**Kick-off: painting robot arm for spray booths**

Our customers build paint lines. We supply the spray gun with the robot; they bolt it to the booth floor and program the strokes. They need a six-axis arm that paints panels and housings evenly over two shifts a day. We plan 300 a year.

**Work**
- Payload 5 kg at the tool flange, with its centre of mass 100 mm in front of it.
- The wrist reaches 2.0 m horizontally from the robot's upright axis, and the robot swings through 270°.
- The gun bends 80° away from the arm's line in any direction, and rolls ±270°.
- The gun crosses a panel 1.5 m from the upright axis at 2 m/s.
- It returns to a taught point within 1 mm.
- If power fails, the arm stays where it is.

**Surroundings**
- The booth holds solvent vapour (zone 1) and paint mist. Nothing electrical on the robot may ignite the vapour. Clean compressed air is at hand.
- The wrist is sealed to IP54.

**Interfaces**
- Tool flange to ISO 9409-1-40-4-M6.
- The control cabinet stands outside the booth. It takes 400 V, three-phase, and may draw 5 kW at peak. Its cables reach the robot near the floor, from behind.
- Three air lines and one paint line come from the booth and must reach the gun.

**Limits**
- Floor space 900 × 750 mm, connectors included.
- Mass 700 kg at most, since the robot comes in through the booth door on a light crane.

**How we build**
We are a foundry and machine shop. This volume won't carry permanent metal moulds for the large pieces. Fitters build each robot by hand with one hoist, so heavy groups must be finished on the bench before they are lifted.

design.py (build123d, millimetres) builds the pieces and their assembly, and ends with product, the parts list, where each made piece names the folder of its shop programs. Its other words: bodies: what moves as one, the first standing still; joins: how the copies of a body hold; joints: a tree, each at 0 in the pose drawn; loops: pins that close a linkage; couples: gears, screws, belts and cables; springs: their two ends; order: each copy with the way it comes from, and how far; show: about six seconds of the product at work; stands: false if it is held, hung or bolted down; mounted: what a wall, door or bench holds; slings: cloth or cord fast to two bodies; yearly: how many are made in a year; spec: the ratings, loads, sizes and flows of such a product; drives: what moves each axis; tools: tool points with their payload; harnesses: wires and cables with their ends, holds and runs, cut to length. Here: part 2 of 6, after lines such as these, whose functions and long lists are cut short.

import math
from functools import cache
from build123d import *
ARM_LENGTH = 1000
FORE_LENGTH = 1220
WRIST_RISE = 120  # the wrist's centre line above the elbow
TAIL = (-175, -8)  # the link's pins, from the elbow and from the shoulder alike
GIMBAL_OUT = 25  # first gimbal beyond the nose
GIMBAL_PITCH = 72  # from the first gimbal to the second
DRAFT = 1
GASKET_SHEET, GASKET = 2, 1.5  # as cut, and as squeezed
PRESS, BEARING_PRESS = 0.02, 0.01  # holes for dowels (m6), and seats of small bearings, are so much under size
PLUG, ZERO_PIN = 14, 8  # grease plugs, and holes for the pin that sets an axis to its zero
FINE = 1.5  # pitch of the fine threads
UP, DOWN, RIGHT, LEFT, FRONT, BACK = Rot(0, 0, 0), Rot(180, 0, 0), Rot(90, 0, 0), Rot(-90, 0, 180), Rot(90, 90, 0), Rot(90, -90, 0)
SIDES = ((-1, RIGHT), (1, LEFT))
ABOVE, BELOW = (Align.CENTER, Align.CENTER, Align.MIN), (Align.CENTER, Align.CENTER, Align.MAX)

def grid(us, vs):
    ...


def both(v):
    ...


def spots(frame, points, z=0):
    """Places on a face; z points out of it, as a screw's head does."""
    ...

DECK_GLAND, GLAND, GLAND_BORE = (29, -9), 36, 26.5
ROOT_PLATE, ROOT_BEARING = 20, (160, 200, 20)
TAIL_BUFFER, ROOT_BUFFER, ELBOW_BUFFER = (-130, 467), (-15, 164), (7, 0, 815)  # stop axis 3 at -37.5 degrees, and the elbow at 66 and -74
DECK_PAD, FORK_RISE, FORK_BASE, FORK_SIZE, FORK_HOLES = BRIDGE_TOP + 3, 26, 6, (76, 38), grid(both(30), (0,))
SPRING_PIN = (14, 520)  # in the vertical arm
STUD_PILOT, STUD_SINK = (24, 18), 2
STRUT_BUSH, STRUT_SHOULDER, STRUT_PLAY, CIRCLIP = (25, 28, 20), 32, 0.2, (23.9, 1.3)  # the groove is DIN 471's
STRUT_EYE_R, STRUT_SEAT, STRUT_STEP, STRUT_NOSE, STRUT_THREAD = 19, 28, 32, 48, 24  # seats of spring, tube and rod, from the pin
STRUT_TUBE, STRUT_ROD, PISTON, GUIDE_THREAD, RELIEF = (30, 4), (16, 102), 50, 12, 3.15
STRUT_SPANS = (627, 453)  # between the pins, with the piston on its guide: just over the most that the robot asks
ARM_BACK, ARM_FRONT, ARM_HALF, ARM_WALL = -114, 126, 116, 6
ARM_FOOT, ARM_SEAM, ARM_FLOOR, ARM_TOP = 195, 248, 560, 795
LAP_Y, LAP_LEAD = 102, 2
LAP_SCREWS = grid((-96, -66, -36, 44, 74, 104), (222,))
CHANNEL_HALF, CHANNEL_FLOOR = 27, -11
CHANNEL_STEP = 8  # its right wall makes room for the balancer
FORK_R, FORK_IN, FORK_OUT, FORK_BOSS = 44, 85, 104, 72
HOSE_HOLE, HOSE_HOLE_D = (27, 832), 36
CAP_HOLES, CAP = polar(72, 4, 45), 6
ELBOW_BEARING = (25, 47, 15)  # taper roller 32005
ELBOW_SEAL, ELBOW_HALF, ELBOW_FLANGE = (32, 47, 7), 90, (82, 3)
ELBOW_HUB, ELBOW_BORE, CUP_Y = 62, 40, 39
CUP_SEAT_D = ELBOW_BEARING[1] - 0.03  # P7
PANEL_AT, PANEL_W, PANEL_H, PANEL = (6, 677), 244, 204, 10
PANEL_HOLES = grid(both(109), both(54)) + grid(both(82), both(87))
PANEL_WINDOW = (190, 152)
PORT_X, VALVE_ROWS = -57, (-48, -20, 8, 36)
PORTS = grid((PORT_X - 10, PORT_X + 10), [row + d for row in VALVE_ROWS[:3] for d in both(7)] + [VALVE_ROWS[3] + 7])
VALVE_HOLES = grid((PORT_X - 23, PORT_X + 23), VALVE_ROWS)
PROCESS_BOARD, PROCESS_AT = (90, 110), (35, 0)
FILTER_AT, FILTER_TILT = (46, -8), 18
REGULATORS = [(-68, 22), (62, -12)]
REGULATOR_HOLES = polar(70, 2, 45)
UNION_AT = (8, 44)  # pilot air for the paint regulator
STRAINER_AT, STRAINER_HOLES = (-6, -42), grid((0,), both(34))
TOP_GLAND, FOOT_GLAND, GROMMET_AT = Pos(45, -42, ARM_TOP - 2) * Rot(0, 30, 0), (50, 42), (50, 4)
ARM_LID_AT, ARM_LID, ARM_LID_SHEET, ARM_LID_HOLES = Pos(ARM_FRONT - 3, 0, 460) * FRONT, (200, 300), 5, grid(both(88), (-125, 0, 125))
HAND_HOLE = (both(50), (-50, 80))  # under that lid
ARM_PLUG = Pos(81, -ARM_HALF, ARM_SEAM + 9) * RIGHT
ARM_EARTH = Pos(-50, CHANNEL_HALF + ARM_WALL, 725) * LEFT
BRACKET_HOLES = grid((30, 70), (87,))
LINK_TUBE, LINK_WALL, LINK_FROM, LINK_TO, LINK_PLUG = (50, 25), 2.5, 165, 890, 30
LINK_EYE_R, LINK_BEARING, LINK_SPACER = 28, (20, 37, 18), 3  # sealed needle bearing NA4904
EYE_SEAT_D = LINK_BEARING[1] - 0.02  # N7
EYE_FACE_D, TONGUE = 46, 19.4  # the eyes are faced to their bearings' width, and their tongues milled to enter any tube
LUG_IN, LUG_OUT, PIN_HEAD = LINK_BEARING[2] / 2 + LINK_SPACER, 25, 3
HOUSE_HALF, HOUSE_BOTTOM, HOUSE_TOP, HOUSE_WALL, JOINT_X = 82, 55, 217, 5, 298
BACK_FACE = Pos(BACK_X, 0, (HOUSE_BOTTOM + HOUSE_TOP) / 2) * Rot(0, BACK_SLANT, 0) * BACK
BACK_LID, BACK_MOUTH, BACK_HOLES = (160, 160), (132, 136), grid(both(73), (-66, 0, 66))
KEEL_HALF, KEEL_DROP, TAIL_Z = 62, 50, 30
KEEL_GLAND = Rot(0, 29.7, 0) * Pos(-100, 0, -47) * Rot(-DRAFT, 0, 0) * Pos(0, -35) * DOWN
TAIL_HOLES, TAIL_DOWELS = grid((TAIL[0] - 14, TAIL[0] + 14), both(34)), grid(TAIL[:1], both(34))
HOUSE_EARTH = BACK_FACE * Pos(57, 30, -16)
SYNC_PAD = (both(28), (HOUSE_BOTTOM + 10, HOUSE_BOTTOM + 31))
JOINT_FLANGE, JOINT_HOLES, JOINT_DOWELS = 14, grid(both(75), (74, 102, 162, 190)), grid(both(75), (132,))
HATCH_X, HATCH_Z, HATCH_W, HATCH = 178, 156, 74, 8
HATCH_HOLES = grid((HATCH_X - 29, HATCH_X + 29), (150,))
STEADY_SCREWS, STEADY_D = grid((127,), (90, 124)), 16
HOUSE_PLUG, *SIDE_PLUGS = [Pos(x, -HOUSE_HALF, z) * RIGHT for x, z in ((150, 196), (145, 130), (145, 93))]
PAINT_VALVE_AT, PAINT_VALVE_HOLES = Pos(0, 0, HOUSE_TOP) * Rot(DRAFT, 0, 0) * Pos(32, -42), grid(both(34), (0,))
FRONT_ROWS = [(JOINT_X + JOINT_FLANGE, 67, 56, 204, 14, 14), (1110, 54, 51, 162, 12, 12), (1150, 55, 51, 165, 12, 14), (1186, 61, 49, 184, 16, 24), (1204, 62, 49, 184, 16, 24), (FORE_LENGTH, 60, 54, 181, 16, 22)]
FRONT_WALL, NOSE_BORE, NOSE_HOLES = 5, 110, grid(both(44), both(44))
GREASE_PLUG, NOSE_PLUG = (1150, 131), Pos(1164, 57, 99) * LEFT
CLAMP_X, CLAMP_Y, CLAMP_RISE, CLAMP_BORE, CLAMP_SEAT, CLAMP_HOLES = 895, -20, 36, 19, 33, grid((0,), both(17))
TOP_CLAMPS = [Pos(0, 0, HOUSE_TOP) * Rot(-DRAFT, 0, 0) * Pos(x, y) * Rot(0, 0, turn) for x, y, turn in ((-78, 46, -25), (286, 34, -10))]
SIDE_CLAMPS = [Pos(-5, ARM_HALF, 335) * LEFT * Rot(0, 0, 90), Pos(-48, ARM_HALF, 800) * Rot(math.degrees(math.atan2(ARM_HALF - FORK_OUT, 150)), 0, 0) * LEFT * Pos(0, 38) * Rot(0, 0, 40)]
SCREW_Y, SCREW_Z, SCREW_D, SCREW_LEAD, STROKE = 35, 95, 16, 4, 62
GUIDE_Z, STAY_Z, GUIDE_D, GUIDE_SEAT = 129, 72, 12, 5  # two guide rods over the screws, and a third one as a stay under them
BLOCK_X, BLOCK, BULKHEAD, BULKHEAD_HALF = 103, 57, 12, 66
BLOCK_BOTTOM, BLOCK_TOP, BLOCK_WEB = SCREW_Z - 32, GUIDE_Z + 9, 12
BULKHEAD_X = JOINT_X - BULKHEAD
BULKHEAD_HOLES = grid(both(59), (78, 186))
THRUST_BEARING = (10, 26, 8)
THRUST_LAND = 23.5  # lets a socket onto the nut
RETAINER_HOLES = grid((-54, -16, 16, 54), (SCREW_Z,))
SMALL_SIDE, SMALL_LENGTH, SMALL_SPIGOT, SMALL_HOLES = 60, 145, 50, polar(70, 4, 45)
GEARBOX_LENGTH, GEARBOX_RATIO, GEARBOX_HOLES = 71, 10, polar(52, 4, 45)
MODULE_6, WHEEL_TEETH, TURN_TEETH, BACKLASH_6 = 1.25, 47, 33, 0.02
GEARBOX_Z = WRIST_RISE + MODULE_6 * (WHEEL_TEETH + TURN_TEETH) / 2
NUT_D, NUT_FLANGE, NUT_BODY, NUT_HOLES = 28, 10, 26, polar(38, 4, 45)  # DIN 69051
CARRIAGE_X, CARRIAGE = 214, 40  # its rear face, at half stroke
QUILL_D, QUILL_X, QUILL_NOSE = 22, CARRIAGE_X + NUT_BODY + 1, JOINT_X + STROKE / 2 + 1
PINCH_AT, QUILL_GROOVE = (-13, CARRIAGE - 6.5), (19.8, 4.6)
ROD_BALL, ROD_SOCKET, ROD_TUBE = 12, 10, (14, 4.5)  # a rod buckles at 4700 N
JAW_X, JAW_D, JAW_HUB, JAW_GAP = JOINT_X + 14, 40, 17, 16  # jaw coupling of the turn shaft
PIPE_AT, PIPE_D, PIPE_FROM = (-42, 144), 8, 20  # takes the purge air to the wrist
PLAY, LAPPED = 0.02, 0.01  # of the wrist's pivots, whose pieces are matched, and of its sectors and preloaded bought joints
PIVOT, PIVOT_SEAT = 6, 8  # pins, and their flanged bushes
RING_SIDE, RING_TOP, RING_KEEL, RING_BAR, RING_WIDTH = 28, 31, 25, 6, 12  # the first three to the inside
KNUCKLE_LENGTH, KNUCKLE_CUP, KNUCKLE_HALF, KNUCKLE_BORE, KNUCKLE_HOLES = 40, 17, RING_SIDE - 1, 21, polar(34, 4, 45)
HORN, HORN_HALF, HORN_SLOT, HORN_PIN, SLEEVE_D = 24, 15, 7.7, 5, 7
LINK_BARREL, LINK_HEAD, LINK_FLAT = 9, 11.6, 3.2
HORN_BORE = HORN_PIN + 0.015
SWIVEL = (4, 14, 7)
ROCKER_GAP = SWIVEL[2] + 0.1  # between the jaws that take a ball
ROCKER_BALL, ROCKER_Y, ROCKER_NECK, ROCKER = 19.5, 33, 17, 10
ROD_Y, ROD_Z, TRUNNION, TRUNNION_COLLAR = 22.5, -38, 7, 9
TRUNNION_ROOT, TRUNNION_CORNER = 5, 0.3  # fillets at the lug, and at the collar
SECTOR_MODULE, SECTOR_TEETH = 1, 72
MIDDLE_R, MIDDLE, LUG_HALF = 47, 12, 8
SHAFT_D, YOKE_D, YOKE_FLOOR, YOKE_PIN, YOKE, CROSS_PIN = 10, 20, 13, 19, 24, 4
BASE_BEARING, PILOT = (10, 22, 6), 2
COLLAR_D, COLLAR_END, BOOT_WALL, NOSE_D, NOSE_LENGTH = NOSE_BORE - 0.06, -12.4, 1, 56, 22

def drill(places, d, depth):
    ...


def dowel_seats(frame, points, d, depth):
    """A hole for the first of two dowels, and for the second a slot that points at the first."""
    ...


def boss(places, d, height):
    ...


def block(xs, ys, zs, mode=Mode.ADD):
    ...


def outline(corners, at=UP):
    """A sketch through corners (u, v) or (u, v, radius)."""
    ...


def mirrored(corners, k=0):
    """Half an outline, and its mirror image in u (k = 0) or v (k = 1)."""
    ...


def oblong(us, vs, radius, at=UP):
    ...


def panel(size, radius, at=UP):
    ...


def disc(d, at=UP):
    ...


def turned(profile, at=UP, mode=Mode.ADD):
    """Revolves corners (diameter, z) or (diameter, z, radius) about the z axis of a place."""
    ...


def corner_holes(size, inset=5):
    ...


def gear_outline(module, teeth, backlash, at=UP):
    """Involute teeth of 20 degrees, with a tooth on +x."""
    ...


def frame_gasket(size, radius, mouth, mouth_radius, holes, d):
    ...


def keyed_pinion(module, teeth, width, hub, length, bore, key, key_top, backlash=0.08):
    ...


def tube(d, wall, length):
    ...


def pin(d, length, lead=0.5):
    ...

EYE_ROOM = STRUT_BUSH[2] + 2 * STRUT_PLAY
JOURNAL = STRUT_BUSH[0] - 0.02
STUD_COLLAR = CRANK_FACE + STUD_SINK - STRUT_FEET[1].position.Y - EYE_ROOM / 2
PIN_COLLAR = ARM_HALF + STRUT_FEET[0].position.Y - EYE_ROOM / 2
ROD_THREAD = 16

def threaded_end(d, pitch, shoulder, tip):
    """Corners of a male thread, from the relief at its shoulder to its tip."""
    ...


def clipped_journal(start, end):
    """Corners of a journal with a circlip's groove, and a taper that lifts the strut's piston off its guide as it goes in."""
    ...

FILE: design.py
def make_spring_fork():
    half, top = FORK_SIZE[1] / 2, FORK_RISE + STRUT_EYE_R
    with BuildPart() as fork:
        block(both(FORK_SIZE[0] / 2), both(half), (0, FORK_BASE))
        extrude(outline(mirrored([(STRUT_EYE_R, 0), (STRUT_EYE_R, top, STRUT_EYE_R - 1)]), RIGHT), half, both=True)
        block(both(STRUT_EYE_R), both(EYE_ROOM / 2), (FORK_BASE, top), Mode.SUBTRACT)
        drill([Pos(0, -half, FORK_RISE) * RIGHT], STRUT_BUSH[0], 2 * half)
        drill(spots(UP, FORK_HOLES, FORK_BASE), 9, FORK_BASE)
        drill([DOWN], 10.02, FORK_BASE)
    return fork.part


def make_fork_pin():
    with BuildPart() as piece:
        turned([(0, -3), (29, -3), (30, -2.5), (30, 0), *clipped_journal(0, FORK_SIZE[1] + 0.1)])
    return piece.part


def make_spring_stud():
    """Its pilot takes the bending; z = 0 is its seat on the crank."""
    pilot, depth = STUD_PILOT[0] - 0.02, STUD_PILOT[1]
    with BuildPart() as stud:
        turned([(0, -depth - 17), *threaded_end(12, PITCH[12], -depth, -depth - 17)[::-1], (pilot - 2, -depth), (pilot, 1 - depth), (pilot, 0), (STRUT_SHOULDER, 0), (STRUT_SHOULDER, STUD_COLLAR),
                *clipped_journal(STUD_COLLAR, STUD_COLLAR + EYE_ROOM)])
        for s in both(1):
            block((s * 13.5, s * 17), both(15), (3, STUD_COLLAR - 3), Mode.SUBTRACT)
    return stud.part


def make_spring_pin():
    """Pressed into the arm's left wall; z = 0 is its right end, which lies in the collar."""
    seat, length = STRUT_SHOULDER + 0.03, 2 * ARM_HALF
    with BuildPart() as piece:
        turned([(0, 0), (JOURNAL - 3, 0), (JOURNAL, 3), (JOURNAL, PIN_COLLAR + EYE_ROOM), (seat - 1, PIN_COLLAR + EYE_ROOM), (seat - 1, length - 12), (seat, length - 10), (seat, length - 1), (seat - 2, length), (0, length)])
    return piece.part


def make_pin_collar():
    """Pressed into the arm's right wall."""
    seat, bore = STRUT_SHOULDER + 0.03, STRUT_BUSH[0]
    with BuildPart() as collar:
        turned([(bore, 0), (seat - 1, 0), (seat, 0.5), (seat, 10), (seat - 1, 12), (seat - 1, PIN_COLLAR), (bore, PIN_COLLAR)])
    return collar.part


def make_strut_eye():
    """Both ends of both struts: the spring stands on its flange, and either the tube is screwed onto its nose or the rod into it."""
    flange = STRUT_SEAT - 6
    with BuildPart() as eye:
        turned([(0, -STRUT_EYE_R), (2 * STRUT_EYE_R, -STRUT_EYE_R, STRUT_EYE_R - 1), (2 * STRUT_EYE_R, flange), (46, flange), (50, flange + 2), (50, STRUT_SEAT), (STRUT_TUBE[0], STRUT_SEAT), (STRUT_TUBE[0], STRUT_STEP),
                *threaded_end(STRUT_THREAD, FINE, STRUT_STEP, STRUT_NOSE), (0, STRUT_NOSE)])
        for s in both(1):
            block(both(20), (s * STRUT_BUSH[2] / 2, s * 20), (-STRUT_EYE_R, flange), Mode.SUBTRACT)
        drill([Pos(0, -STRUT_EYE_R, 0) * RIGHT], STRUT_BUSH[1], 2 * STRUT_EYE_R)
        drill([Pos(0, 0, STRUT_NOSE)], 12, ROD_THREAD + 3)
    return eye.part


def make_strut_rod():
    d, length = STRUT_ROD
    with BuildPart() as rod:
        turned([(0, -ROD_THREAD), *threaded_end(12, PITCH[12], 0, -ROD_THREAD)[::-1], (d, 0), (d, length), *threaded_end(12, PITCH[12], length, length + ROD_THREAD), (0, length + ROD_THREAD)])
    return rod.part


def make_strut_piston():
    with BuildPart() as piston:
        add(pin(STRUT_TUBE[0] - 2 * STRUT_TUBE[1] - 0.2, PISTON, 1))
        drill([DOWN], 12, ROD_THREAD + 3)
    return piston.part


def make_strut_guide():
    """Guides the rod, and keeps the spring captive when the strut is off the robot; z = 0 is the tube's end."""
    bore, d = STRUT_ROD[0] + 0.1, STRUT_TUBE[0]
    with BuildPart() as guide:
        turned([(bore, -4), (d - 2, -4), (d, -2), (d, 0), *threaded_end(STRUT_THREAD, FINE, 0, GUIDE_THREAD), (bore, GUIDE_THREAD)])
        for s in both(1):
            block((s * 13.5, s * 17), both(15), (-4, 0), Mode.SUBTRACT)
    return guide.part


STRUT_TUBES = [span - STRUT_STEP - STRUT_NOSE - STRUT_ROD[1] + GUIDE_THREAD for span in STRUT_SPANS]
TUBE_THREAD = STRUT_NOSE - STRUT_STEP + 2


def strut_tube(length):
    """Cold-drawn precision tube, greased inside and out."""
    with BuildPart() as piece:
        add(tube(*STRUT_TUBE, length))
        drill([Pos(0, 0, length), DOWN], STRUT_THREAD, TUBE_THREAD)
    return piece.part


def make_arm_strut_tube():
    return strut_tube(STRUT_TUBES[0])


def make_crank_strut_tube():
    return strut_tube(STRUT_TUBES[1])


# ================================================================ vertical arm and link
def arm_outline(inset, bottom, top=None):
    back, front = ARM_BACK + inset, ARM_FRONT - inset
    if top:
        return outline([(back, bottom, 4), (front, bottom, 4), *([(front, 766, 4), (front - 8, top, 4)] if top > 770 else [(front, top, 4)]), (back, top, 4)], RIGHT)
    radius, flank = FORK_R + 2, (20, 161)
    ends = [(radius * math.cos(math.radians(a)), ARM_LENGTH + radius * math.sin(math.radians(a))) for a in flank]
    with BuildSketch(Plane.XZ) as sketch:
        with BuildLine():
            Polyline(ends[1], (back, 800), (back, bottom), (front, bottom), (front, 770), ends[0])
            ThreePointArc(ends[0], (0, ARM_LENGTH + radius), ends[1])
        make_face()
    return sketch.sketch


@cache
def arm_outside(bottom):
    with BuildPart() as arm:
        extrude(arm_outline(0, bottom), ARM_HALF, both=True, taper=DRAFT)
        for s in both(1):
            extrude(outline([(s * ARM_HALF, 800), (s * FORK_OUT, 950), (s * FORK_OUT, 1060), (s * 130, 1060), (s * 130, 800)], FRONT), 150, both=True, mode=Mode.SUBTRACT)
    return arm.part


def channel(wall, z):
    half, floor, radius = CHANNEL_HALF + wall, CHANNEL_FLOOR + wall, 6 + wall
    return outline([(-150, half), (floor, half, radius), (floor, CHANNEL_STEP - half, radius), (wall / 5 - 86, CHANNEL_STEP - half), (wall / 5 - 106, -half), (-150, -half)], Pos(0, 0, z))


@cache
def arm_gap():
    """The fork's gap, and the channel in the back that takes the link."""
    with BuildPart() as gap:
        extrude(oblong(both(FORK_IN), (ARM_TOP, 1070), 6, FRONT), 150, both=True)
        extrude(channel(0, ARM_FOOT - 20), ARM_TOP - ARM_FOOT + 30)
        with BuildPart():
            extrude(outline([(-99, 812, 12), (101, 812, 12), (53, 955, 12), (-52, 955, 12)], RIGHT), ARM_HALF, both=True)
            extrude(outline([(9 - ARM_HALF, 800), (ARM_HALF - 9, 800), (FORK_OUT - 10, 962), (10 - FORK_OUT, 962)], FRONT), 150, both=True, mode=Mode.INTERSECT)
        for s, way in SIDES:
            turned([(0, FORK_BOSS), (70, FORK_BOSS), (80, FORK_IN), (0, FORK_IN)], Pos(0, 0, ARM_LENGTH) * way, Mode.SUBTRACT)
        turned([(0, ARM_TOP), (35, ARM_TOP), (32, ELBOW_BUFFER[2]), (0, ELBOW_BUFFER[2])], Pos(*ELBOW_BUFFER[:2]), Mode.SUBTRACT)
        drill([TOP_GLAND], GLAND + 12, 20)
        boss([TOP_GLAND], GLAND + 16, 20)
    return gap.part


@cache
def arm_room():
    """The open room of the balancer, and above it the purged room of the air controls."""
    inner = ARM_HALF - ARM_WALL
    with BuildPart() as room:
        extrude(arm_outline(ARM_WALL, ARM_FOOT - 20, ARM_FLOOR), inner, both=True, taper=DRAFT)
        extrude(arm_outline(ARM_WALL, ARM_FLOOR + ARM_WALL, ARM_TOP - 10), ARM_HALF - 13, both=True, taper=DRAFT)
        for s, way in SIDES:
            lap = LAP_Y - (22 if s > 0 else 14)
            extrude(outline([(s * lap, 150), (s * lap, ARM_SEAM + 4), (s * (inner + 1), ARM_SEAM + 34), (s * (inner + 1), 150)], FRONT), 150, both=True, mode=Mode.SUBTRACT)
            with Locations(*spots(Pos(PANEL_AT[0], s * (ARM_HALF - 26), PANEL_AT[1]) * way, PANEL_HOLES)):
                Cylinder(9, 20, align=ABOVE, mode=Mode.SUBTRACT)
        extrude(panel(PANEL_WINDOW, 22, Pos(PANEL_AT[0], 0, PANEL_AT[1]) * RIGHT), ARM_HALF + 4, both=True)
        extrude(channel(ARM_WALL, 150), 700, mode=Mode.SUBTRACT)
        extrude(panel((2 * ARM_HALF, ARM_LID[1] + 10), 3, ARM_LID_AT), -7.5, mode=Mode.SUBTRACT)
        drill([TOP_GLAND * Pos(0, 0, 20)], GLAND + 28, 30)
        boss([Pos(*FOOT_GLAND, ARM_FLOOR)], GLAND + 2, ARM_WALL)
        boss([Pos(*FOOT_GLAND, z) for z in (ARM_FLOOR - 4, ARM_FLOOR + ARM_WALL)], GLAND + 20, 4)
    return room.part


def make_vertical_arm():
    with BuildPart() as arm:
        add(arm_outside(ARM_FOOT - 5))
        split(bisect_by=Plane.XY.offset(ARM_FOOT), keep=Keep.TOP)
        add(arm_gap(), mode=Mode.SUBTRACT)
        add(arm_room(), mode=Mode.SUBTRACT)
        for s, way in SIDES:
            block(both(150), (s * LAP_Y, s * 130), (ARM_FOOT, ARM_SEAM), Mode.SUBTRACT)
            drill([Pos(x, s * LAP_Y, z) * way for x, z in LAP_SCREWS], 10, 22)
            drill(spots(Pos(PANEL_AT[0], s * ARM_HALF, PANEL_AT[1]) * way, PANEL_HOLES), 8, 16)
            elbow = Pos(0, s * FORK_OUT, ARM_LENGTH) * way
            drill([elbow], ELBOW_BEARING[1], FORK_OUT - FORK_BOSS)
            drill(spots(elbow, CAP_HOLES), 5, 13)
        drill([Pos(HOSE_HOLE[0], -ARM_HALF, HOSE_HOLE[1]) * RIGHT], HOSE_HOLE_D, 2 * ARM_HALF)
        drill([Pos(SPRING_PIN[0], -ARM_HALF, SPRING_PIN[1]) * RIGHT], STRUT_SHOULDER, 2 * ARM_HALF)
        drill([TOP_GLAND], GLAND, 13)
        extrude(panel((2 * ARM_HALF + 10, ARM_LID[1] + 1), 2, ARM_LID_AT), 6, mode=Mode.SUBTRACT)
        extrude(oblong(*HAND_HOLE, 25, ARM_LID_AT), -14, mode=Mode.SUBTRACT)
        drill(spots(ARM_LID_AT, ARM_LID_HOLES), 5, 13)
        drill([ARM_PLUG], 6, 12)
        drill([Pos(ELBOW_BUFFER)], 12, 20)
        drill([ARM_EARTH], 6, ARM_WALL)
        drill([place for at in SIDE_CLAMPS for place in spots(at, CLAMP_HOLES)], 4, 9)
        drill([Pos(x, y, ARM_FOOT) * DOWN for x, y in BRACKET_HOLES], 5, 11)
    return arm.part


def make_arm_lid():
    """Covers the hand hole, which reaches the floor's gland and the balancer's upper eye."""
    with BuildPart() as lid:
        extrude(panel(ARM_LID, 6), ARM_LID_SHEET)
        drill(spots(UP, ARM_LID_HOLES, ARM_LID_SHEET), 5.5, ARM_LID_SHEET)
    return lid.part


def make_gland_bracket():
    with BuildPart() as bracket:
        extrude(oblong((GROMMET_AT[0] - 28, GROMMET_AT[0] + 28), (GROMMET_AT[1] - 27, ARM_HALF - ROOT_PLATE - 1), 6), 5)
        drill(spots(UP, [GROMMET_AT], 5), 40, 5)
        drill(spots(UP, BRACKET_HOLES, 5), 5.5, 5)
    return bracket.part


def side_plate():
    with BuildPart() as plate:
        extrude(panel((PANEL_W, PANEL_H), 22), -PANEL)
        drill(spots(UP, PANEL_HOLES), 9, PANEL)
    return plate.part


def make_air_plate():
    """The right side plate is a manifold: a gallery behind the front column of ports feeds the three transducers and the trigger valve."""
    with BuildPart() as plate:
        add(side_plate())
        extrude(oblong((PORT_X + 6.5, PORT_X + 13.5), (VALVE_ROWS[0] - 10.5, VALVE_ROWS[3] + 10.5), 3.2, Pos(0, 0, -PANEL)), 3, mode=Mode.SUBTRACT)
        drill(spots(UP, PORTS), 5, PANEL)
        drill(spots(Pos(*FILTER_AT) * Rot(0, 0, FILTER_TILT), [(17, 0)]), 4, PANEL)
        drill([Pos(x, y, -PANEL) * DOWN for x, y in VALVE_HOLES], 3, 6.5)
        drill([Pos(*PROCESS_AT) * Pos(x, y, -PANEL) * DOWN for x, y in corner_holes(PROCESS_BOARD)], 3, 6.5)
    return plate.part


def make_valve_gasket():
    with BuildPart() as gasket:
        extrude(oblong((PORT_X - 28, PORT_X + 28), (VALVE_ROWS[0] - 15, VALVE_ROWS[3] + 15), 3), GASKET_SHEET)
        drill(spots(UP, PORTS + VALVE_HOLES, GASKET_SHEET), 3.5, GASKET_SHEET)
    return gasket.part


def make_paint_plate():
    with BuildPart() as plate:
        add(side_plate())
        drill([place for at in REGULATORS for place in spots(Pos(*at), REGULATOR_HOLES)] + spots(Pos(*STRAINER_AT), STRAINER_HOLES) + [Pos(*UNION_AT)], 5, PANEL)
        drill(spots(UP, REGULATORS), 12.5, PANEL)
    return plate.part


def make_plate_gasket():
    return frame_gasket((PANEL_W - 4, PANEL_H - 4), 22, PANEL_WINDOW, 22, PANEL_HOLES, 9)


def make_elbow_shaft():
    """Slides in by hand. Its head, and a washer at its other end, clamp both bushes, both cones and the spacer into one axle, which ties the fork's cheeks together."""
    d, length = ELBOW_BEARING[0] - 0.02, 2 * ELBOW_HALF - 1
    with BuildPart() as shaft:
        turned([(0, -length), (d - 3, -length), (d, 3 - length), (d, 0), (ELBOW_SEAL[0], 0), (ELBOW_SEAL[0], 4.5), (ELBOW_SEAL[0] - 1, 5), (0, 5)])
        drill([Pos(0, 0, -length) * DOWN], 10, 24)
    return shaft.part


def make_elbow_spacer():
    """Between the cones of the two bearings, which stand back to back. The fitter laps it 0.03 shorter than the gap that he measures: that is their preload."""
    d, bore = ELBOW_BORE - 2, ELBOW_BEARING[0] + 0.5
    with BuildPart() as spacer:
        turned(mirrored([(bore, CUP_Y), (31, CUP_Y), (31, CUP_Y - 3), (d, CUP_Y - 7)], 1))
    return spacer.part


def make_elbow_bush():
    """Slides into a cheek of the fork, whose face is z = 0. Its nose clamps a cone, and the seal's lip runs on it."""
    bore, seat, nose, room = ELBOW_BEARING[0], ELBOW_BEARING[1] - 0.02, ELBOW_SEAL[0], ELBOW_SEAL[0] + 2
    tip, step, floor = (y - FORK_OUT for y in (CUP_Y + ELBOW_BEARING[2], FORK_BOSS, ELBOW_HALF))
    with BuildPart() as bush:
        turned([(bore, tip), (nose - 1.5, tip), (nose, tip + 1.5), (nose, step), (seat - 2, step), (seat, step + 1), (seat, 0), (ELBOW_FLANGE[0], 0), ELBOW_FLANGE, (room, ELBOW_FLANGE[1]), (room, floor), (bore, floor)])
        drill(spots(UP, CAP_HOLES, ELBOW_FLANGE[1]), 5.5, ELBOW_FLANGE[1])
    return bush.part


def make_elbow_cap():
    """Its screws clamp the flange of the bush, which its skirt hides."""
    skirt, flange = ELBOW_FLANGE[0] + 0.4, ELBOW_FLANGE[1]
    with BuildPart() as cap:
        turned([(0, CAP), (2 * FORK_R - 2, CAP), (2 * FORK_R, CAP - 1), (2 * FORK_R, 0.2), (skirt, 0.2), (skirt, flange), (0, flange)])
        drill(spots(UP, CAP_HOLES, CAP), 5.5, CAP)
    return cap.part


def link_eye(reach):
    half, plug = LINK_TUBE[1] / 2 - LINK_WALL, LINK_TUBE[0] / 2 - 2 * LINK_WALL
    flank = [(10, 0), (10, reach - 40, 30), (LINK_TUBE[0] / 2, reach - 8), (LINK_TUBE[0] / 2, reach), (plug, reach), (plug, reach + LINK_PLUG, 4)]
    with BuildPart() as eye:
        with BuildSketch() as sketch:
            Circle(LINK_EYE_R)
            add(outline(mirrored(flank)))
            fillet(sketch.vertices().filter_by(lambda v: abs(abs(v.X) - 10) < 0.01 and 0 < v.Y < LINK_EYE_R), 16)
        extrude(amount=half, both=True)
        drill([Pos(0, 0, half)], EYE_SEAT_D, 2 * half)
        drill([way * Pos(0, 0, half) for way in (UP, DOWN)], EYE_FACE_D, half - LINK_BEARING[2] / 2)
        for s in both(1):
            block(both(plug), (reach, reach + LINK_PLUG), (s * TONGUE / 2, s * half), Mode.SUBTRACT)
    return eye.part


def make_lower_eye():
    return link_eye(LINK_FROM)


def make_upper_eye():
    return link_eye(ARM_LENGTH - LINK_TO)


def make_link_tube():
    with BuildPart() as bar:
        with BuildSketch():
            RectangleRounded(*LINK_TUBE, 2 * LINK_WALL)
            RectangleRounded(LINK_TUBE[0] - 2 * LINK_WALL, LINK_TUBE[1] - 2 * LINK_WALL, LINK_WALL, mode=Mode.SUBTRACT)
        extrude(amount=LINK_TO - LINK_FROM)
    return bar.part


def make_link_pin():
    d, length = LINK_BEARING[0] - 0.02, 2 * LUG_OUT - 0.5
    with BuildPart() as piece:
        turned([(10.5, -length), (d - 2, -length), (d, 1 - length), (d, 0), (26, 0), (26, PIN_HEAD - 0.5), (25, PIN_HEAD), (10.5, PIN_HEAD)])
    return piece.part


def make_link_spacer():
    """Its nose clamps the bearing's inner ring, and its flange guides the eye."""
    bore, step = LINK_BEARING[0] + 0.2, 0.5
    with BuildPart() as spacer:
        turned([(bore, 0), (25, 0), (25, step), (43, step), (43, LINK_SPACER), (bore, LINK_SPACER)])
    return spacer.part

def make_tail_fork():
    x, z = TAIL
    with BuildPart() as fork:
        block((x - 22, x + 22), both(43), (TAIL_Z - 8, TAIL_Z))
        extrude(outline([(x - 22, TAIL_Z), (x - 22, z - 22, 21), (x + 22, z - 22, 21), (x + 22, TAIL_Z)], RIGHT), LUG_OUT, both=True)
        block((x - 23, x + 23), both(LUG_IN), (z - 23, TAIL_Z - 8), Mode.SUBTRACT)
        drill([Pos(x, -LUG_OUT, z) * RIGHT], LINK_BEARING[0], 2 * LUG_OUT)
        drill(spots(UP, TAIL_HOLES, TAIL_Z), 9, 8)
        drill(spots(UP, TAIL_DOWELS, TAIL_Z), 10.02, 8)
    return fork.part


# ================================================================ horizontal arm
def keel_outline(inset):
    """The keel's back slopes at 30 degrees, and the tail fork sits under its end."""
    seat = TAIL_Z + (21 if inset else -2.5)
    return outline([(225 - 2 * inset, 62), (225 - 2 * inset, 80), (-198 + inset, 80), (-198 + inset, seat, 4), (-143 + 1.2 * inset, seat, 4),
                    *([(-134, TAIL_Z + 1, 4)] if inset else []), (0, -KEEL_DROP - 4 + 1.15 * inset, 46 - inset)], RIGHT)


@cache
def house_outside(stock=0):
    """With stock, its two ends are longer."""
    with BuildPart() as house:
        extrude(oblong((-260, JOINT_X + 40), (HOUSE_BOTTOM, HOUSE_TOP), 12, RIGHT), HOUSE_HALF, both=True, taper=DRAFT)
        fillet(house.edges().filter_by(lambda e: abs(e.center().Y) > HOUSE_HALF - 0.1), 8)
        extrude(keel_outline(0), KEEL_HALF, both=True, taper=DRAFT)
        extrude(oblong(*SYNC_PAD, 2, Pos(0, HOUSE_HALF, 0) * LEFT), 1.5, taper=20)
        split(bisect_by=Plane(BACK_FACE).offset(stock), keep=Keep.BOTTOM)
        split(bisect_by=Plane.YZ.offset(JOINT_X + stock), keep=Keep.BOTTOM)
    return house.part


FRONT_MOUTH = (both(BULKHEAD_HALF + 2), (HOUSE_BOTTOM + 6.5, 206))
HATCH_WINDOW = ((HATCH_X - 19, HATCH_X + 19), (80, 172))


@cache
def house_room():
    inner = HOUSE_HALF - HOUSE_WALL
    with BuildPart() as room:
        extrude(oblong((-260, JOINT_X - 20), (HOUSE_BOTTOM + HOUSE_WALL, HOUSE_TOP - HOUSE_WALL), 8, RIGHT), inner, both=True, taper=DRAFT)
        fillet(room.edges().filter_by(lambda e: abs(e.center().Y) > inner - 0.1), 4)
        extrude(keel_outline(7), KEEL_HALF - 7, both=True, taper=DRAFT)
        split(bisect_by=Plane(BACK_FACE).offset(-17), keep=Keep.BOTTOM)
        turned(mirrored([(0, KEEL_HALF), (ELBOW_HUB, KEEL_HALF), (ELBOW_HUB, CUP_Y - 4), (ELBOW_HUB - 10, CUP_Y - 14)], 1), RIGHT, Mode.SUBTRACT)
        for points, d in ((STEADY_SCREWS, STEADY_D + 10), (HATCH_HOLES, 16)):
            for x, z in points:
                turned([(0, BULKHEAD_HALF + 2), (d, BULKHEAD_HALF + 2), (d + 6, HOUSE_HALF), (0, HOUSE_HALF)], Pos(x, 0, z) * LEFT, Mode.SUBTRACT)
        for place in spots(PAINT_VALVE_AT, PAINT_VALVE_HOLES):
            turned([(0, -20), (14, -20), (20, 0), (0, 0)], place, Mode.SUBTRACT)
        extrude(panel(BACK_MOUTH, 10, BACK_FACE), 18, both=True)
        extrude(oblong((-9, 24), both(9), 4, HOUSE_EARTH), -10, mode=Mode.SUBTRACT)
        extrude(oblong(*FRONT_MOUTH, 6, Pos(JOINT_X, 0, 0) * FRONT), 26, both=True)
    return room.part


def make_rear_housing():
    with BuildPart() as house:
        add(house_outside())
        block((-210, TAIL[0] + 24), both(KEEL_HALF + 1), (TAIL_Z - 5, TAIL_Z), Mode.SUBTRACT)
        add(house_room(), mode=Mode.SUBTRACT)
        for _, way in SIDES:
            turned([(0, 0), (ELBOW_BORE, 0), (ELBOW_BORE, CUP_Y), (CUP_SEAT_D, CUP_Y), (CUP_SEAT_D, KEEL_HALF - 1), (CUP_SEAT_D + 2, KEEL_HALF), (0, KEEL_HALF)], way, Mode.SUBTRACT)
        drill(spots(BACK_FACE, BACK_HOLES), 5, 12)
        drill(spots(Pos(JOINT_X, 0, 0) * FRONT, JOINT_HOLES), 6, 13)
        drill(spots(Pos(JOINT_X, 0, 0) * FRONT, JOINT_DOWELS), 5 - PRESS, 11)
        drill([Pos(x, y, TAIL_Z) * DOWN for x, y in TAIL_HOLES], 8, 14)
        drill([Pos(x, y, TAIL_Z) * DOWN for x, y in TAIL_DOWELS], 10 - PRESS, 13)
        drill([Pos(x, HOUSE_HALF, z) * LEFT for x, z in STEADY_SCREWS], STEADY_D, 15)
        drill([HOUSE_PLUG], PLUG, HOUSE_WALL + 1)
        drill(SIDE_PLUGS, 6, HOUSE_WALL + 1)
        drill([Pos(x, HOUSE_HALF, z) * LEFT for x, z in HATCH_HOLES], 5, 15)
        extrude(oblong(*HATCH_WINDOW, 12, Pos(0, HOUSE_HALF, 0) * RIGHT), 15, mode=Mode.SUBTRACT)
        drill(spots(PAINT_VALVE_AT, PAINT_VALVE_HOLES), 6, 13)
        drill([KEEL_GLAND], GLAND, 12)
        drill([HOUSE_EARTH], 6, 10)
        drill([place for at in TOP_CLAMPS for place in spots(at, CLAMP_HOLES)], 4, 12)
    return house.part


def make_back_lid():
    with BuildPart() as lid:
        extrude(panel(BACK_LID, 8), 4)
        drill(spots(UP, BACK_HOLES, 4), 5.5, 4)
    return lid.part


def make_back_gasket():
    return frame_gasket(BACK_LID, 8, BACK_MOUTH, 10, BACK_HOLES, 5.5)


def make_hatch():
    """Lets a grease gun at the ball screws. It is bedded in flange sealant."""
    half, low = HATCH_W / 2, HOUSE_BOTTOM + 9 - HATCH_Z
    holes = [(x - HATCH_X, z - HATCH_Z) for x, z in HATCH_HOLES]
    with BuildPart() as hatch:
        with BuildSketch():
            Circle(half)
            Polygon((-half, low), (half, low), (half, 0), (-half, 0), align=None)
        extrude(amount=HATCH)
        chamfer(hatch.edges().group_by(Axis.Z)[-1], 6)
        drill(spots(UP, holes, HATCH), 5.5, HATCH)
        drill(spots(UP, holes, HATCH), 10, HATCH - 3)
    return hatch.part


def front_section(x, half, bottom, top, below, above, inset=0):
    """Across the front arm: a chamfered box whose sides lean in from the wrist's height."""
    half, bottom, top, below, above = half - inset, bottom + inset, top - inset, below - 0.58 * inset, above - 0.58 * inset
    lean, radius = math.tan(math.radians(1.2 * DRAFT)), 8 - inset
    low, high = half - (WRIST_RISE - bottom - below) * lean, half - (top - above - WRIST_RISE) * lean
    side = [(low - below, bottom, radius), (low, bottom + below, radius), (half, WRIST_RISE), (high, top - above, radius), (high - above, top, radius)]
    return outline(mirrored(side), Pos(x, 0, 0) * FRONT)


ROOT_MOUTH = (both(50), (65, 194))


def drafted_ends(start, end):
    """Between two cuts across the front arm, which lean in from the wrist's height."""
    with BuildPart() as body:
        extrude(oblong((start, end), both(120), 5, Pos(0, 0, WRIST_RISE)), 100, both=True, taper=DRAFT)
    return body.part


@cache
def front_outside(stock=0):
    """With stock, its two ends are longer."""
    with BuildPart() as arm:
        extrude(front_section(JOINT_X - stock, HOUSE_HALF + 1, HOUSE_BOTTOM, 209, 6, 6), JOINT_FLANGE + stock + 3)
        add(drafted_ends(0, JOINT_X + JOINT_FLANGE + 2.5), mode=Mode.INTERSECT)
        loft([front_section(*row) for row in FRONT_ROWS + [(FORE_LENGTH + stock, *FRONT_ROWS[-1][1:])] * bool(stock)], ruled=True)
    return arm.part


@cache
def front_room():
    with BuildPart() as room:
        loft([front_section(*row, FRONT_WALL) for row in [(FRONT_ROWS[0][0] + 4, *FRONT_ROWS[0][1:]), *FRONT_ROWS[1:4], (1202, *FRONT_ROWS[4][1:])]], ruled=True)
        extrude(oblong(*ROOT_MOUTH, 10, Pos(JOINT_X, 0, 0) * FRONT), 22, both=True)
        extrude(disc(NOSE_BORE - 3.5, Pos(FORE_LENGTH, 0, WRIST_RISE) * FRONT), 22, both=True)
        for place in GREASE_PLUGS:
            turned([(0, -9), (16, -9), (24, 0), (0, 0)], place, Mode.SUBTRACT)
    return room.part


def on_top(x):
    """A place on the sloping top of the front arm."""
    (x0, _, _, z0, *_), (x1, _, _, z1, *_) = FRONT_ROWS[:2]
    return Pos(x, CLAMP_Y, z0 + (z1 - z0) * (x - x0) / (x1 - x0)) * Rot(0, math.degrees(math.atan2(z0 - z1, x1 - x0)), 0)


GREASE_PLUGS = [Pos(GREASE_PLUG[0], s * (FRONT_ROWS[2][1] - 0.5), GREASE_PLUG[1]) * way for s, way in SIDES]


def make_front_arm():
    with BuildPart() as arm:
        add(front_outside())
        add(front_room(), mode=Mode.SUBTRACT)
        for s in both(1):
            block((JOINT_X + JOINT_FLANGE, JOINT_X + 20), (s * (FRONT_ROWS[0][1] + 0.5), s * 90), (0, 220), Mode.SUBTRACT)
        root = Pos(JOINT_X, 0, 0) * BACK
        drill(spots(root, JOINT_HOLES), 6.6, JOINT_FLANGE)
        dowel_seats(root, JOINT_DOWELS, 5, JOINT_FLANGE)
        drill(spots(root, BULKHEAD_HOLES), 5, 11)
        drill(spots(Pos(FORE_LENGTH, 0, WRIST_RISE) * FRONT, NOSE_HOLES), 5, 11)
        drill([Pos(FORE_LENGTH, 0, WRIST_RISE) * FRONT], NOSE_BORE, 20)
        drill([NOSE_PLUG * Pos(0, 0, 2)], 6, 9)
        drill(spots(on_top(CLAMP_X), CLAMP_HOLES), 4, 8)
        drill([place * Pos(0, 0, 4) for place in GREASE_PLUGS], 16, 4)
        drill(GREASE_PLUGS, 8, 9)
    return arm.part


def make_hose_clamp():
    top = CLAMP_RISE + 16
    with BuildPart() as clamp:
        extrude(outline([(-23, 0), (23, 0), (23, top, 5), (-23, top, 5)], FRONT), 15, both=True)
        drill([Pos(15, 0, CLAMP_RISE) * FRONT], CLAMP_BORE, 30)
        drill(spots(UP, CLAMP_HOLES, top), 4.5, top)
        drill(spots(UP, CLAMP_HOLES, top), 8, top - CLAMP_SEAT)
    return clamp.part


# ================================================================ wrist drives, all
SCREW_AXES = grid(both(SCREW_Y), (SCREW_Z,))
GUIDES = grid(both(SCREW_Y), (GUIDE_Z,)) + [(0, STAY_Z)]


def make_motor_block():
    """z runs along the arm from the motors' face; y is the height above the elbow."""
    seat = 2 * THRUST_BEARING[2]
    with BuildPart() as piece:
        extrude(oblong(both(BULKHEAD_HALF), (BLOCK_BOTTOM, BLOCK_TOP), 6), BLOCK)
        rear = [Pos(x, y, 0) * DOWN for x, y in SCREW_AXES]
        for d, depth in ((SMALL_SPIGOT, 4), (30, BLOCK - seat - 3), (THRUST_LAND, BLOCK)):
            drill(rear, d, depth)
        drill(spots(UP, SCREW_AXES, BLOCK), THRUST_BEARING[1], seat)
        drill([place for at in rear for place in spots(at, SMALL_HOLES)], 5, 11)
        drill(spots(UP, GUIDES, BLOCK), GUIDE_D + 0.02, GUIDE_SEAT)
        drill(spots(UP, GUIDES, BLOCK), 6.6, BLOCK)
        drill([Pos(x, y, 0) * DOWN for x, y in GUIDES], 11, BLOCK - BLOCK_WEB)
        drill(spots(UP, RETAINER_HOLES, BLOCK), 4, 9)
        drill([Pos(x, BLOCK_BOTTOM, z) * RIGHT for x, _ in SCREW_AXES for z in (13, 31)], 10, SCREW_Z - BLOCK_BOTTOM)
        drill([Pos(BULKHEAD_HALF, z, x - BLOCK_X) * FRONT for x, z in STEADY_SCREWS], 8, 11)
    return piece.part


def make_bearing_retainer():
    with BuildPart() as plate:
        extrude(oblong(both(61), (SCREW_Z - 15, SCREW_Z + 15), 5), 3)
        drill(spots(UP, SCREW_AXES, 3), 22, 3)
        drill(spots(UP, RETAINER_HOLES, 3), 4.5, 3)
    return plate.part


GEARBOX_AT = Pos(0, GEARBOX_Z)


def make_bulkhead():
    with BuildPart() as plate:
        extrude(oblong(both(BULKHEAD_HALF), (BLOCK_BOTTOM, 203), 6), BULKHEAD)
        top = Pos(0, 0, BULKHEAD)
        drill(spots(top, SCREW_AXES), QUILL_D + 3, BULKHEAD)
        drill([Pos(x, y, 0) * DOWN for x, y in GUIDES], GUIDE_D + 0.02, GUIDE_SEAT)
        drill(spots(top, GUIDES), 6.6, BULKHEAD)
        drill(spots(top, [(0, WRIST_RISE)]), 19 - BEARING_PRESS, 10)
        drill(spots(top, [(0, WRIST_RISE), *grid(both(41), (GEARBOX_Z,))]), 17, BULKHEAD)  # the upper two let the purge air back
        drill(spots(top, [PIPE_AT]), PIPE_D + 0.5, BULKHEAD)
        drill([top * GEARBOX_AT], 40, BULKHEAD)
        drill(spots(top * GEARBOX_AT, GEARBOX_HOLES) + spots(top, BULKHEAD_HOLES), 5.5, BULKHEAD)
        drill(spots(top * GEARBOX_AT, GEARBOX_HOLES), 9.5, 5.5)
    return plate.part


GUIDE_LENGTH = BULKHEAD_X - BLOCK_X - BLOCK + 2 * GUIDE_SEAT


def make_guide_rod():
    """The three rods tie the motor block to the bulkhead, and so take the ball screws' thrust."""
    with BuildPart() as rod:
        add(pin(GUIDE_D, GUIDE_LENGTH))
        drill([Pos(0, 0, GUIDE_LENGTH), DOWN], 6, 15)
    return rod.part


def carriage_body(side):
    """About its ball screw, with z along it. The nut is screwed to its back, and its slit front clamps the quill in line with it, by a screw from the arm's side.
    That screw lies in the quill's groove as a cotter."""
    guide = GUIDE_Z - SCREW_Z
    flank = [(19, -21, 2), (19, 18, 4), (10, guide - 4, 7), (10, guide + 10, 9)]
    with BuildPart() as carriage:
        extrude(outline(mirrored(flank)), CARRIAGE)
        top = Pos(0, 0, CARRIAGE)
        drill([DOWN], NUT_D, NUT_BODY + 1)
        drill([top], QUILL_D + 0.02, CARRIAGE)
        drill(spots(top, [(0, guide)]), GUIDE_D + 2, CARRIAGE)
        drill(spots(DOWN, NUT_HOLES), 5, 12)
        extrude(oblong(both(2.25), (NUT_BODY - 6, CARRIAGE + 5), 2.1, RIGHT), 22, mode=Mode.SUBTRACT)
        pinch = [Pos(side * 19, *PINCH_AT) * (FRONT if side > 0 else BACK)]
        for d, depth in ((10.5, 8), (6.2, 19), (6, 38)):
            drill(pinch, d, depth)
    return carriage.part


def make_right_carriage():
    return carriage_body(-1)


def make_left_carriage():
    return carriage_body(1)


COTTER_Z = CARRIAGE_X + PINCH_AT[1] - QUILL_X


def make_quill():
    """The ball screw ends inside it, and the push rod's ball joint is screwed into its nose."""
    length = QUILL_NOSE - QUILL_X
    with BuildPart() as quill:
        add(pin(QUILL_D, length, 1))
        drill([DOWN], SCREW_D + 1, STROKE + 2)
        turned(mirrored([(QUILL_GROOVE[0], QUILL_GROOVE[1] / 2), (QUILL_D, QUILL_GROOVE[1] / 2)], 1), Pos(0, 0, COTTER_Z), Mode.SUBTRACT)
        drill([Pos(0, 0, length)], 10, 14)
    return quill.part


def cross_holes(*zs):
    drill([Pos(SHAFT_D, 0, z) * FRONT for z in zs], CROSS_PIN - PRESS, 2 * SHAFT_D)


def make_turn_wheel():
    """One with its journal and the seat of its coupling hub; z = 0 is the bulkhead's front."""
    seat = JAW_X - JOINT_X
    end = seat + JAW_HUB - 0.5
    with BuildPart() as wheel:
        extrude(gear_outline(MODULE_6, WHEEL_TEETH, BACKLASH_6, Pos(0, 0, 2)), 10)
        turned([(0, -9.7), (9.2, -9.7), (10, -9.3), (10, 0), (12.5, 0), (12.5, seat), (SHAFT_D, seat), (SHAFT_D, end - 0.5), (SHAFT_D - 1, end), (0, end)])
        cross_holes(seat + JAW_HUB / 2)
        drill([Pos(0, 0, -9.7) * DOWN], 6, 11)
    return wheel.part


def make_turn_pinion():
    return keyed_pinion(MODULE_6, TURN_TEETH, 12, 24, 22, 14, 5, 9.3, BACKLASH_6)


BASE_FLOOR, STUB = 8, 13
SHAFT_FROM, SHAFT_SHOULDER = JAW_X + 2 * JAW_HUB + JAW_GAP, KNUCKLE_LENGTH + BASE_BEARING[2] - PILOT
TURN_TUBE = FORE_LENGTH + GIMBAL_OUT - SHAFT_SHOULDER - SHAFT_FROM - 2 * STUB
PIPE_LENGTH = FORE_LENGTH + GIMBAL_OUT - KNUCKLE_LENGTH - PIPE_FROM


def make_turn_tube():
    return tube(16, 2, TURN_TUBE)


def shaft_stub(length, hole):
    """Welded into the turn tube; z = 0 is its shoulder."""
    with BuildPart() as stub:
        turned([(0, -length), (SHAFT_D - 1, -length), (SHAFT_D, 0.5 - length), (SHAFT_D, 0), (13, 0), (16, 5), (16, STUB), (11.9, STUB), (11.9, 2 * STUB - 0.5), (10.9, 2 * STUB), (0, 2 * STUB)])
        cross_holes(-hole)
    return stub.part


def make_shaft_stub():
    return shaft_stub(JAW_HUB - 0.5, JAW_HUB / 2)


def make_spindle():
    """The turn shaft's front end: through the base's bearing into the first universal joint."""
    return shaft_stub(SHAFT_SHOULDER - YOKE_FLOOR - 0.2, SHAFT_SHOULDER - YOKE_PIN)


def make_purge_pipe():
    return tube(PIPE_D, 1, PIPE_LENGTH)


ROD_END, CLEVIS, CLEVIS_HIGH, CLEVIS_NECK, ROD_BARREL, BARREL_FLAT = 36, 54, 13.2, 3, 12, 4.2
ROD_REAR = [Vector(QUILL_NOSE + ROD_SOCKET, s * SCREW_Y, SCREW_Z) for s in both(1)]
ROD_FRONT = [Vector(FORE_LENGTH + GIMBAL_OUT, s * ROD_Y, WRIST_RISE + ROD_Z) for s in both(1)]
ROD_SPAN = (ROD_FRONT[0] - ROD_REAR[0]).length
ROD_LENGTH = round(ROD_SPAN - CLEVIS - 3 - ROD_END + 12)


def make_push_rod():
    with BuildPart() as rod:
        add(tube(*ROD_TUBE, ROD_LENGTH))
        drill([Pos(0, 0, ROD_LENGTH), DOWN], 6, 18)
    return rod.part


def make_rod_clevis():
    """Swings round its barrel, which rocks on a trunnion of the middle ring; the rod lies toward -x."""
    head = ROD_BARREL / 2 + 2.2
    with BuildPart() as clevis:
        with BuildSketch() as sketch:
            Circle(head)
            add(outline(mirrored([(0, CLEVIS_NECK), (-30, CLEVIS_NECK, 4), (-36, 5), (-CLEVIS, 5)], 1)))
            fillet(sketch.vertices().filter_by(lambda v: -head < v.X < -6), 5)
        extrude(amount=CLEVIS_HIGH / 2, both=True)
        drill([Pos(0, 0, CLEVIS_HIGH / 2)], ROD_BARREL, CLEVIS_HIGH)
        block((-11, 9), both(9), both(TRUNNION_COLLAR / 2 + 0.1), Mode.SUBTRACT)
        for s in both(1):
            block((-37, -14), both(6), (s * CLEVIS_NECK, s * 8), Mode.SUBTRACT)
            block((-CLEVIS, -37), both(6), (s * 5, s * 8), Mode.SUBTRACT)
        drill([Pos(-CLEVIS, 0, 0) * BACK], 6, 13)
    return clevis.part


def barrel(d, length, hole, flat, collar):
    """A cross piece. Its two flats take the side thrust from the collars beside it."""
    with BuildPart() as piece:
        add(Pos(0, 0, -length / 2) * pin(d - PLAY, length, 0.2))
        drill([Pos(0, -d, 0) * RIGHT], hole, 2 * d)
        for s in both(1):
            block(both(d), (s * (flat - PLAY), s * d), both(collar / 2 + 0.1), Mode.SUBTRACT)
    return piece.part


def make_rod_barrel():
    """Countersunk to clear the trunnion's fillet."""
    with BuildPart() as piece:
        add(barrel(ROD_BARREL, CLEVIS_HIGH, TRUNNION, BARREL_FLAT, TRUNNION_COLLAR))
        for _, way in SIDES:
            turned([(0, 0), (TRUNNION + 2 * TRUNNION_CORNER, 0), (TRUNNION, -TRUNNION_CORNER), (0, -TRUNNION_CORNER)], way * Pos(0, 0, BARREL_FLAT - PLAY), Mode.SUBTRACT)
    return piece.part


def make_link_barrel():
    return barrel(LINK_BARREL, LINK_HEAD, HORN_BORE, LINK_FLAT, SLEEVE_D)


def make_pin_sleeve():
    """Two of it back each horn pin up to its barrel."""
    bore, length = HORN_PIN - PRESS, HORN_HALF - LINK_FLAT
    with BuildPart() as piece:
        turned([(bore, 0), (SLEEVE_D - 0.4, 0), (SLEEVE_D, 0.5), (SLEEVE_D, length), (bore, length)])
    return piece.part


# ================================================================ wrist, all
def make_wrist_base():
    """z runs along the arm from the first gimbal. It is piloted in the arm's nose, and the end of its collar is the wrist's stop."""
    face, floor = -GIMBAL_OUT, -KNUCKLE_LENGTH
    back, seat = floor - BASE_FLOOR, BASE_BEARING[1] - BEARING_PRESS
    with BuildPart() as base:
        turned([(19, back), (COLLAR_D - 2, back), (COLLAR_D, back + 1), (COLLAR_D, face), (136, face), (136, face + 3), (COLLAR_D, face + 3),
                (COLLAR_D, COLLAR_END), (NOSE_BORE - 4, COLLAR_END), (NOSE_BORE - 4, floor), (seat, floor), (seat, -SHAFT_SHOULDER), (19, -SHAFT_SHOULDER)])
        block(both(58), both(58), (back, 0), Mode.INTERSECT)
        drill(spots(UP, NOSE_HOLES, face + 3), 5.5, 3)
        drill(spots(UP, KNUCKLE_HOLES, floor), 4.5, BASE_FLOOR)
        drill(spots(Pos(0, -WRIST_RISE), [PIPE_AT], floor), PIPE_D + 0.1, BASE_FLOOR)
        with BuildSketch(Plane.XY.offset(floor)) as windows:
            with Locations(*grid(both(ROD_Y - 3), (ROD_Z,))):
                Rectangle(24, 44)
            Circle(NOSE_BORE / 2 - 2, mode=Mode.INTERSECT)
            Circle(21.5, mode=Mode.SUBTRACT)
            fillet(windows.vertices(), 3.5)
        extrude(amount=-BASE_FLOOR, mode=Mode.SUBTRACT)
    return base.part


def knuckle_blank():
    end, front, pilot = -KNUCKLE_LENGTH, RING_WIDTH / 2, BASE_BEARING[1] + 0.02
    with BuildPart() as blank:
        turned([(pilot, end), (41, end), (41, end + 5), (26, end + 5), (26, -KNUCKLE_CUP), (41, -KNUCKLE_CUP), (67, -4), (67, front),
                (44, front), (30, -1), (28, -8), (KNUCKLE_BORE, -13), (KNUCKLE_BORE, end + PILOT), (pilot, end + PILOT)])
    return blank.part


def make_knuckle():
    """A cup inside each gimbal ring: z toward the other gimbal, x the ring's pins, y the horn for the link."""
    flank, floor = [(KNUCKLE_HALF, -7), (KNUCKLE_HALF, 14), (HORN_HALF, 26, 6.2), (HORN_HALF, HORN + 5.5)], Pos(0, 0, -KNUCKLE_CUP - 0.5)
    with BuildPart() as knuckle:
        add(knuckle_blank())
        extrude(disc(80, floor) - outline(mirrored(flank), floor), KNUCKLE_LENGTH, mode=Mode.SUBTRACT)
        extrude(outline(mirrored([(HORN_SLOT, -11, 3.2), (HORN_SLOT, -1), (HORN_SLOT + 8, 6.8)]), Pos(0, 8.5, 0) * RIGHT), -HORN, mode=Mode.SUBTRACT)
        drill([Pos(30, HORN, 0) * FRONT], SLEEVE_D - PRESS, 60)
        drill([Pos(30, 0, 0) * FRONT], PIVOT_SEAT, 60)
        drill([Pos(30, 0, -YOKE_PIN) * FRONT], PIVOT_SEAT, 60)  # lets the yoke's pin in at one side, and the anvil that backs the yoke at the other
        drill(spots(DOWN, KNUCKLE_HOLES, KNUCKLE_LENGTH), 4, 5)
    return knuckle.part


RING_OUTSIDE = [(RING_SIDE + RING_BAR, 21), (18, RING_TOP + RING_BAR)]
RING_INSIDE = [(RING_SIDE, 19, 6), (16.5, RING_TOP, 6)]
SECTOR_EDGE = [(RING_WIDTH / 2, 24.5), (12, 24.5, 5), (27, 33), (40, 33)]


def gimbal_ring(outside, inside, teeth):
    """x along the wrist. The knuckle's pins lie on y and the middle ring's on z; the sector's teeth stand a quarter pitch off, so that two of it mesh."""
    bar = Pos(0, 0, RING_TOP)
    with BuildPart() as ring:
        extrude(gear_outline(SECTOR_MODULE, SECTOR_TEETH, LAPPED, bar * Rot(0, 0, 90 / SECTOR_TEETH)) if teeth else disc(GIMBAL_PITCH + 2 * SECTOR_MODULE, bar), RING_BAR)
        extrude(outline(mirrored(SECTOR_EDGE, 1), bar), RING_BAR, mode=Mode.INTERSECT)
        extrude(outline(mirrored(outside + RING_OUTSIDE), FRONT) - outline(mirrored(inside + RING_INSIDE), FRONT), RING_WIDTH / 2, both=True)
        drill([way * Pos(0, 0, 40) for way in (UP, RIGHT)], PIVOT - PRESS, 80)
    return ring.part


def make_first_ring(teeth=True):
    """Its lower half is drawn in, to let the push rods by."""
    return gimbal_ring([(7, -RING_KEEL - RING_BAR), (15, -21, 6), (RING_SIDE + 1, -21), (RING_SIDE + RING_BAR, -16)], [(6, -RING_KEEL, 6), (12, -16.5, 3), (RING_SIDE, -16.5, 5.2)], teeth)


def make_third_ring(teeth=True):
    return gimbal_ring(*[[(c[0], -c[1], *c[2:]) for c in half[::-1]] for half in (RING_OUTSIDE, RING_INSIDE)], teeth)


LUG_Z, KEEL_LUG_Z, LUG_TOP = RING_TOP + RING_BAR + 1, RING_KEEL + RING_BAR + 1, RING_TOP + 2 * RING_BAR + 1
YAW_PIVOTS = [Pos(0, 0, LUG_Z), DOWN * Pos(0, 0, KEEL_LUG_Z), *[way * Pos(GIMBAL_PITCH, 0, LUG_Z) for way in (UP, DOWN)]]
TRUNNIONS = [Pos(0, s * (ROD_Y + BARREL_FLAT), ROD_Z) * way for s, way in SIDES]


def make_middle_ring():
    """About the first gimbal, with x along the wrist: a disc with four lugs for the rings' pins, and the push rods' trunnions.
    Its round rim lands on the base's collar 1.3 degrees past the range, in every direction. With their notches the trunnions see 270 MPa at the rated torque, and 335 at the peak."""
    middle = Pos(GIMBAL_PITCH / 2, 0, 0) * FRONT
    hub, neck, root = ROCKER_Y + 7.7, ROCKER_NECK + 1, LUG_HALF - ROD_Y - BARREL_FLAT
    window = [(-23, LUG_Z, 3.2), (-23, 24), (-14, -KEEL_LUG_Z, 6.2), (17, -KEEL_LUG_Z, 6.2), (26, -neck), (hub, -neck, 2.2), (hub, neck, 2.2), (26, neck), (23, 24), (23, LUG_Z, 3.2)]
    with BuildPart() as ring:
        extrude(disc(2 * MIDDLE_R, middle) - outline(window, middle), MIDDLE / 2, both=True)
        for pivot in YAW_PIVOTS:
            reach, way = GIMBAL_PITCH / 2 + MIDDLE / 2, 1 if pivot.position.X < 1 else -1
            extrude(outline(mirrored([(way * reach, LUG_HALF), (-7, LUG_HALF) if pivot is YAW_PIVOTS[1] else (-way * 7, LUG_HALF, 7)], 1), pivot), LUG_TOP - abs(pivot.position.Z))
        for end in TRUNNIONS:
            with BuildPart():
                turned([(0, 0), (TRUNNION - PLAY, 0), (TRUNNION - PLAY, -2 * BARREL_FLAT, TRUNNION_CORNER), (TRUNNION_COLLAR, -2 * BARREL_FLAT), (TRUNNION_COLLAR, root, TRUNNION_ROOT), (20, root), (20, root - 1), (0, root - 1)], end)
                block((-7, 12), both(ROD_Y + 5), (-LUG_TOP, -KEEL_LUG_Z), Mode.INTERSECT)
        drill(TRUNNIONS, 3, 6)
        drill([pivot * DOWN for pivot in YAW_PIVOTS], PIVOT_SEAT, 2 * RING_BAR)
        drill([Pos(GIMBAL_PITCH / 2, ROCKER_Y, MIDDLE_R)], PIVOT_SEAT, 2 * MIDDLE_R)
    return ring.part


def make_rocker():
    """A fork round the turn shaft: what the first knuckle's top does, it hands to the second one's bottom. Each prong holds a link's ball between two jaws."""
    low, high, top = ROCKER_BALL - ROCKER_GAP / 2, ROCKER_BALL + ROCKER_GAP / 2, ROCKER_BALL + SWIVEL[2] / 2 + 3
    half = ROCKER / 2
    flank = [(ROCKER_Y + half, ROCKER_NECK), (24, ROCKER_NECK, 3.2), (16, top, 3), (-half, top), (-half, high), (12.5, high, 2.2), (12.5, low, 2.2), (-half, low), (-half, 11), (14, 11, 8)]
    with BuildPart() as rocker:
        extrude(outline(mirrored(flank, 1)), half, both=True)
        extrude(oblong((-half, ROCKER_Y + half), both(half + 0.01), half - 0.1, RIGHT), 30, both=True, mode=Mode.INTERSECT)
        drill([Pos(ROCKER_Y, 30, 0) * LEFT], PIVOT - PRESS, 60)
        drill([Pos(0, 30, 0) * LEFT], SWIVEL[0] - PRESS, 60)
    return rocker.part


LINK_SPAN = math.hypot(GIMBAL_PITCH / 2, HORN - ROCKER_BALL)
LINK_SLOPE = math.degrees(math.atan2(HORN - ROCKER_BALL, GIMBAL_PITCH / 2))
LINK_EYE, LINK_SLOT, LINK_STEP = 3.6, 9.5, 13.5


def make_wrist_link():
    with BuildPart() as link:
        with BuildSketch() as sketch:
            Circle(HORN_SLOT - 0.4)
            with Locations((LINK_SPAN, 0)):
                Circle(SWIVEL[1] / 2 + 2.2)
            with Locations((LINK_SPAN / 2, 0)):
                Rectangle(LINK_SPAN, 6)
            fillet(sketch.vertices().filter_by(lambda v: abs(abs(v.Y) - 3) < 0.01), 3.2)
        extrude(amount=LINK_HEAD / 2, both=True)
        drill([Pos(0, 0, LINK_HEAD / 2)], LINK_BARREL, LINK_HEAD)
        drill([Pos(LINK_SPAN, 0, LINK_HEAD / 2)], SWIVEL[1] - BEARING_PRESS, LINK_HEAD)
        block((-8, LINK_SLOT), both(8), both(SLEEVE_D / 2 + 0.1), Mode.SUBTRACT)
        for s in both(1):
            block((LINK_STEP, 50), both(10), (s * LINK_EYE / 2, s * LINK_HEAD), Mode.SUBTRACT)
    return link.part


def make_middle_shaft():
    start = YOKE_FLOOR + 0.2
    with BuildPart() as shaft:
        add(Pos(0, 0, start) * pin(SHAFT_D, GIMBAL_PITCH - 2 * start))
        cross_holes(YOKE_PIN, GIMBAL_PITCH - YOKE_PIN)
    return shaft.part
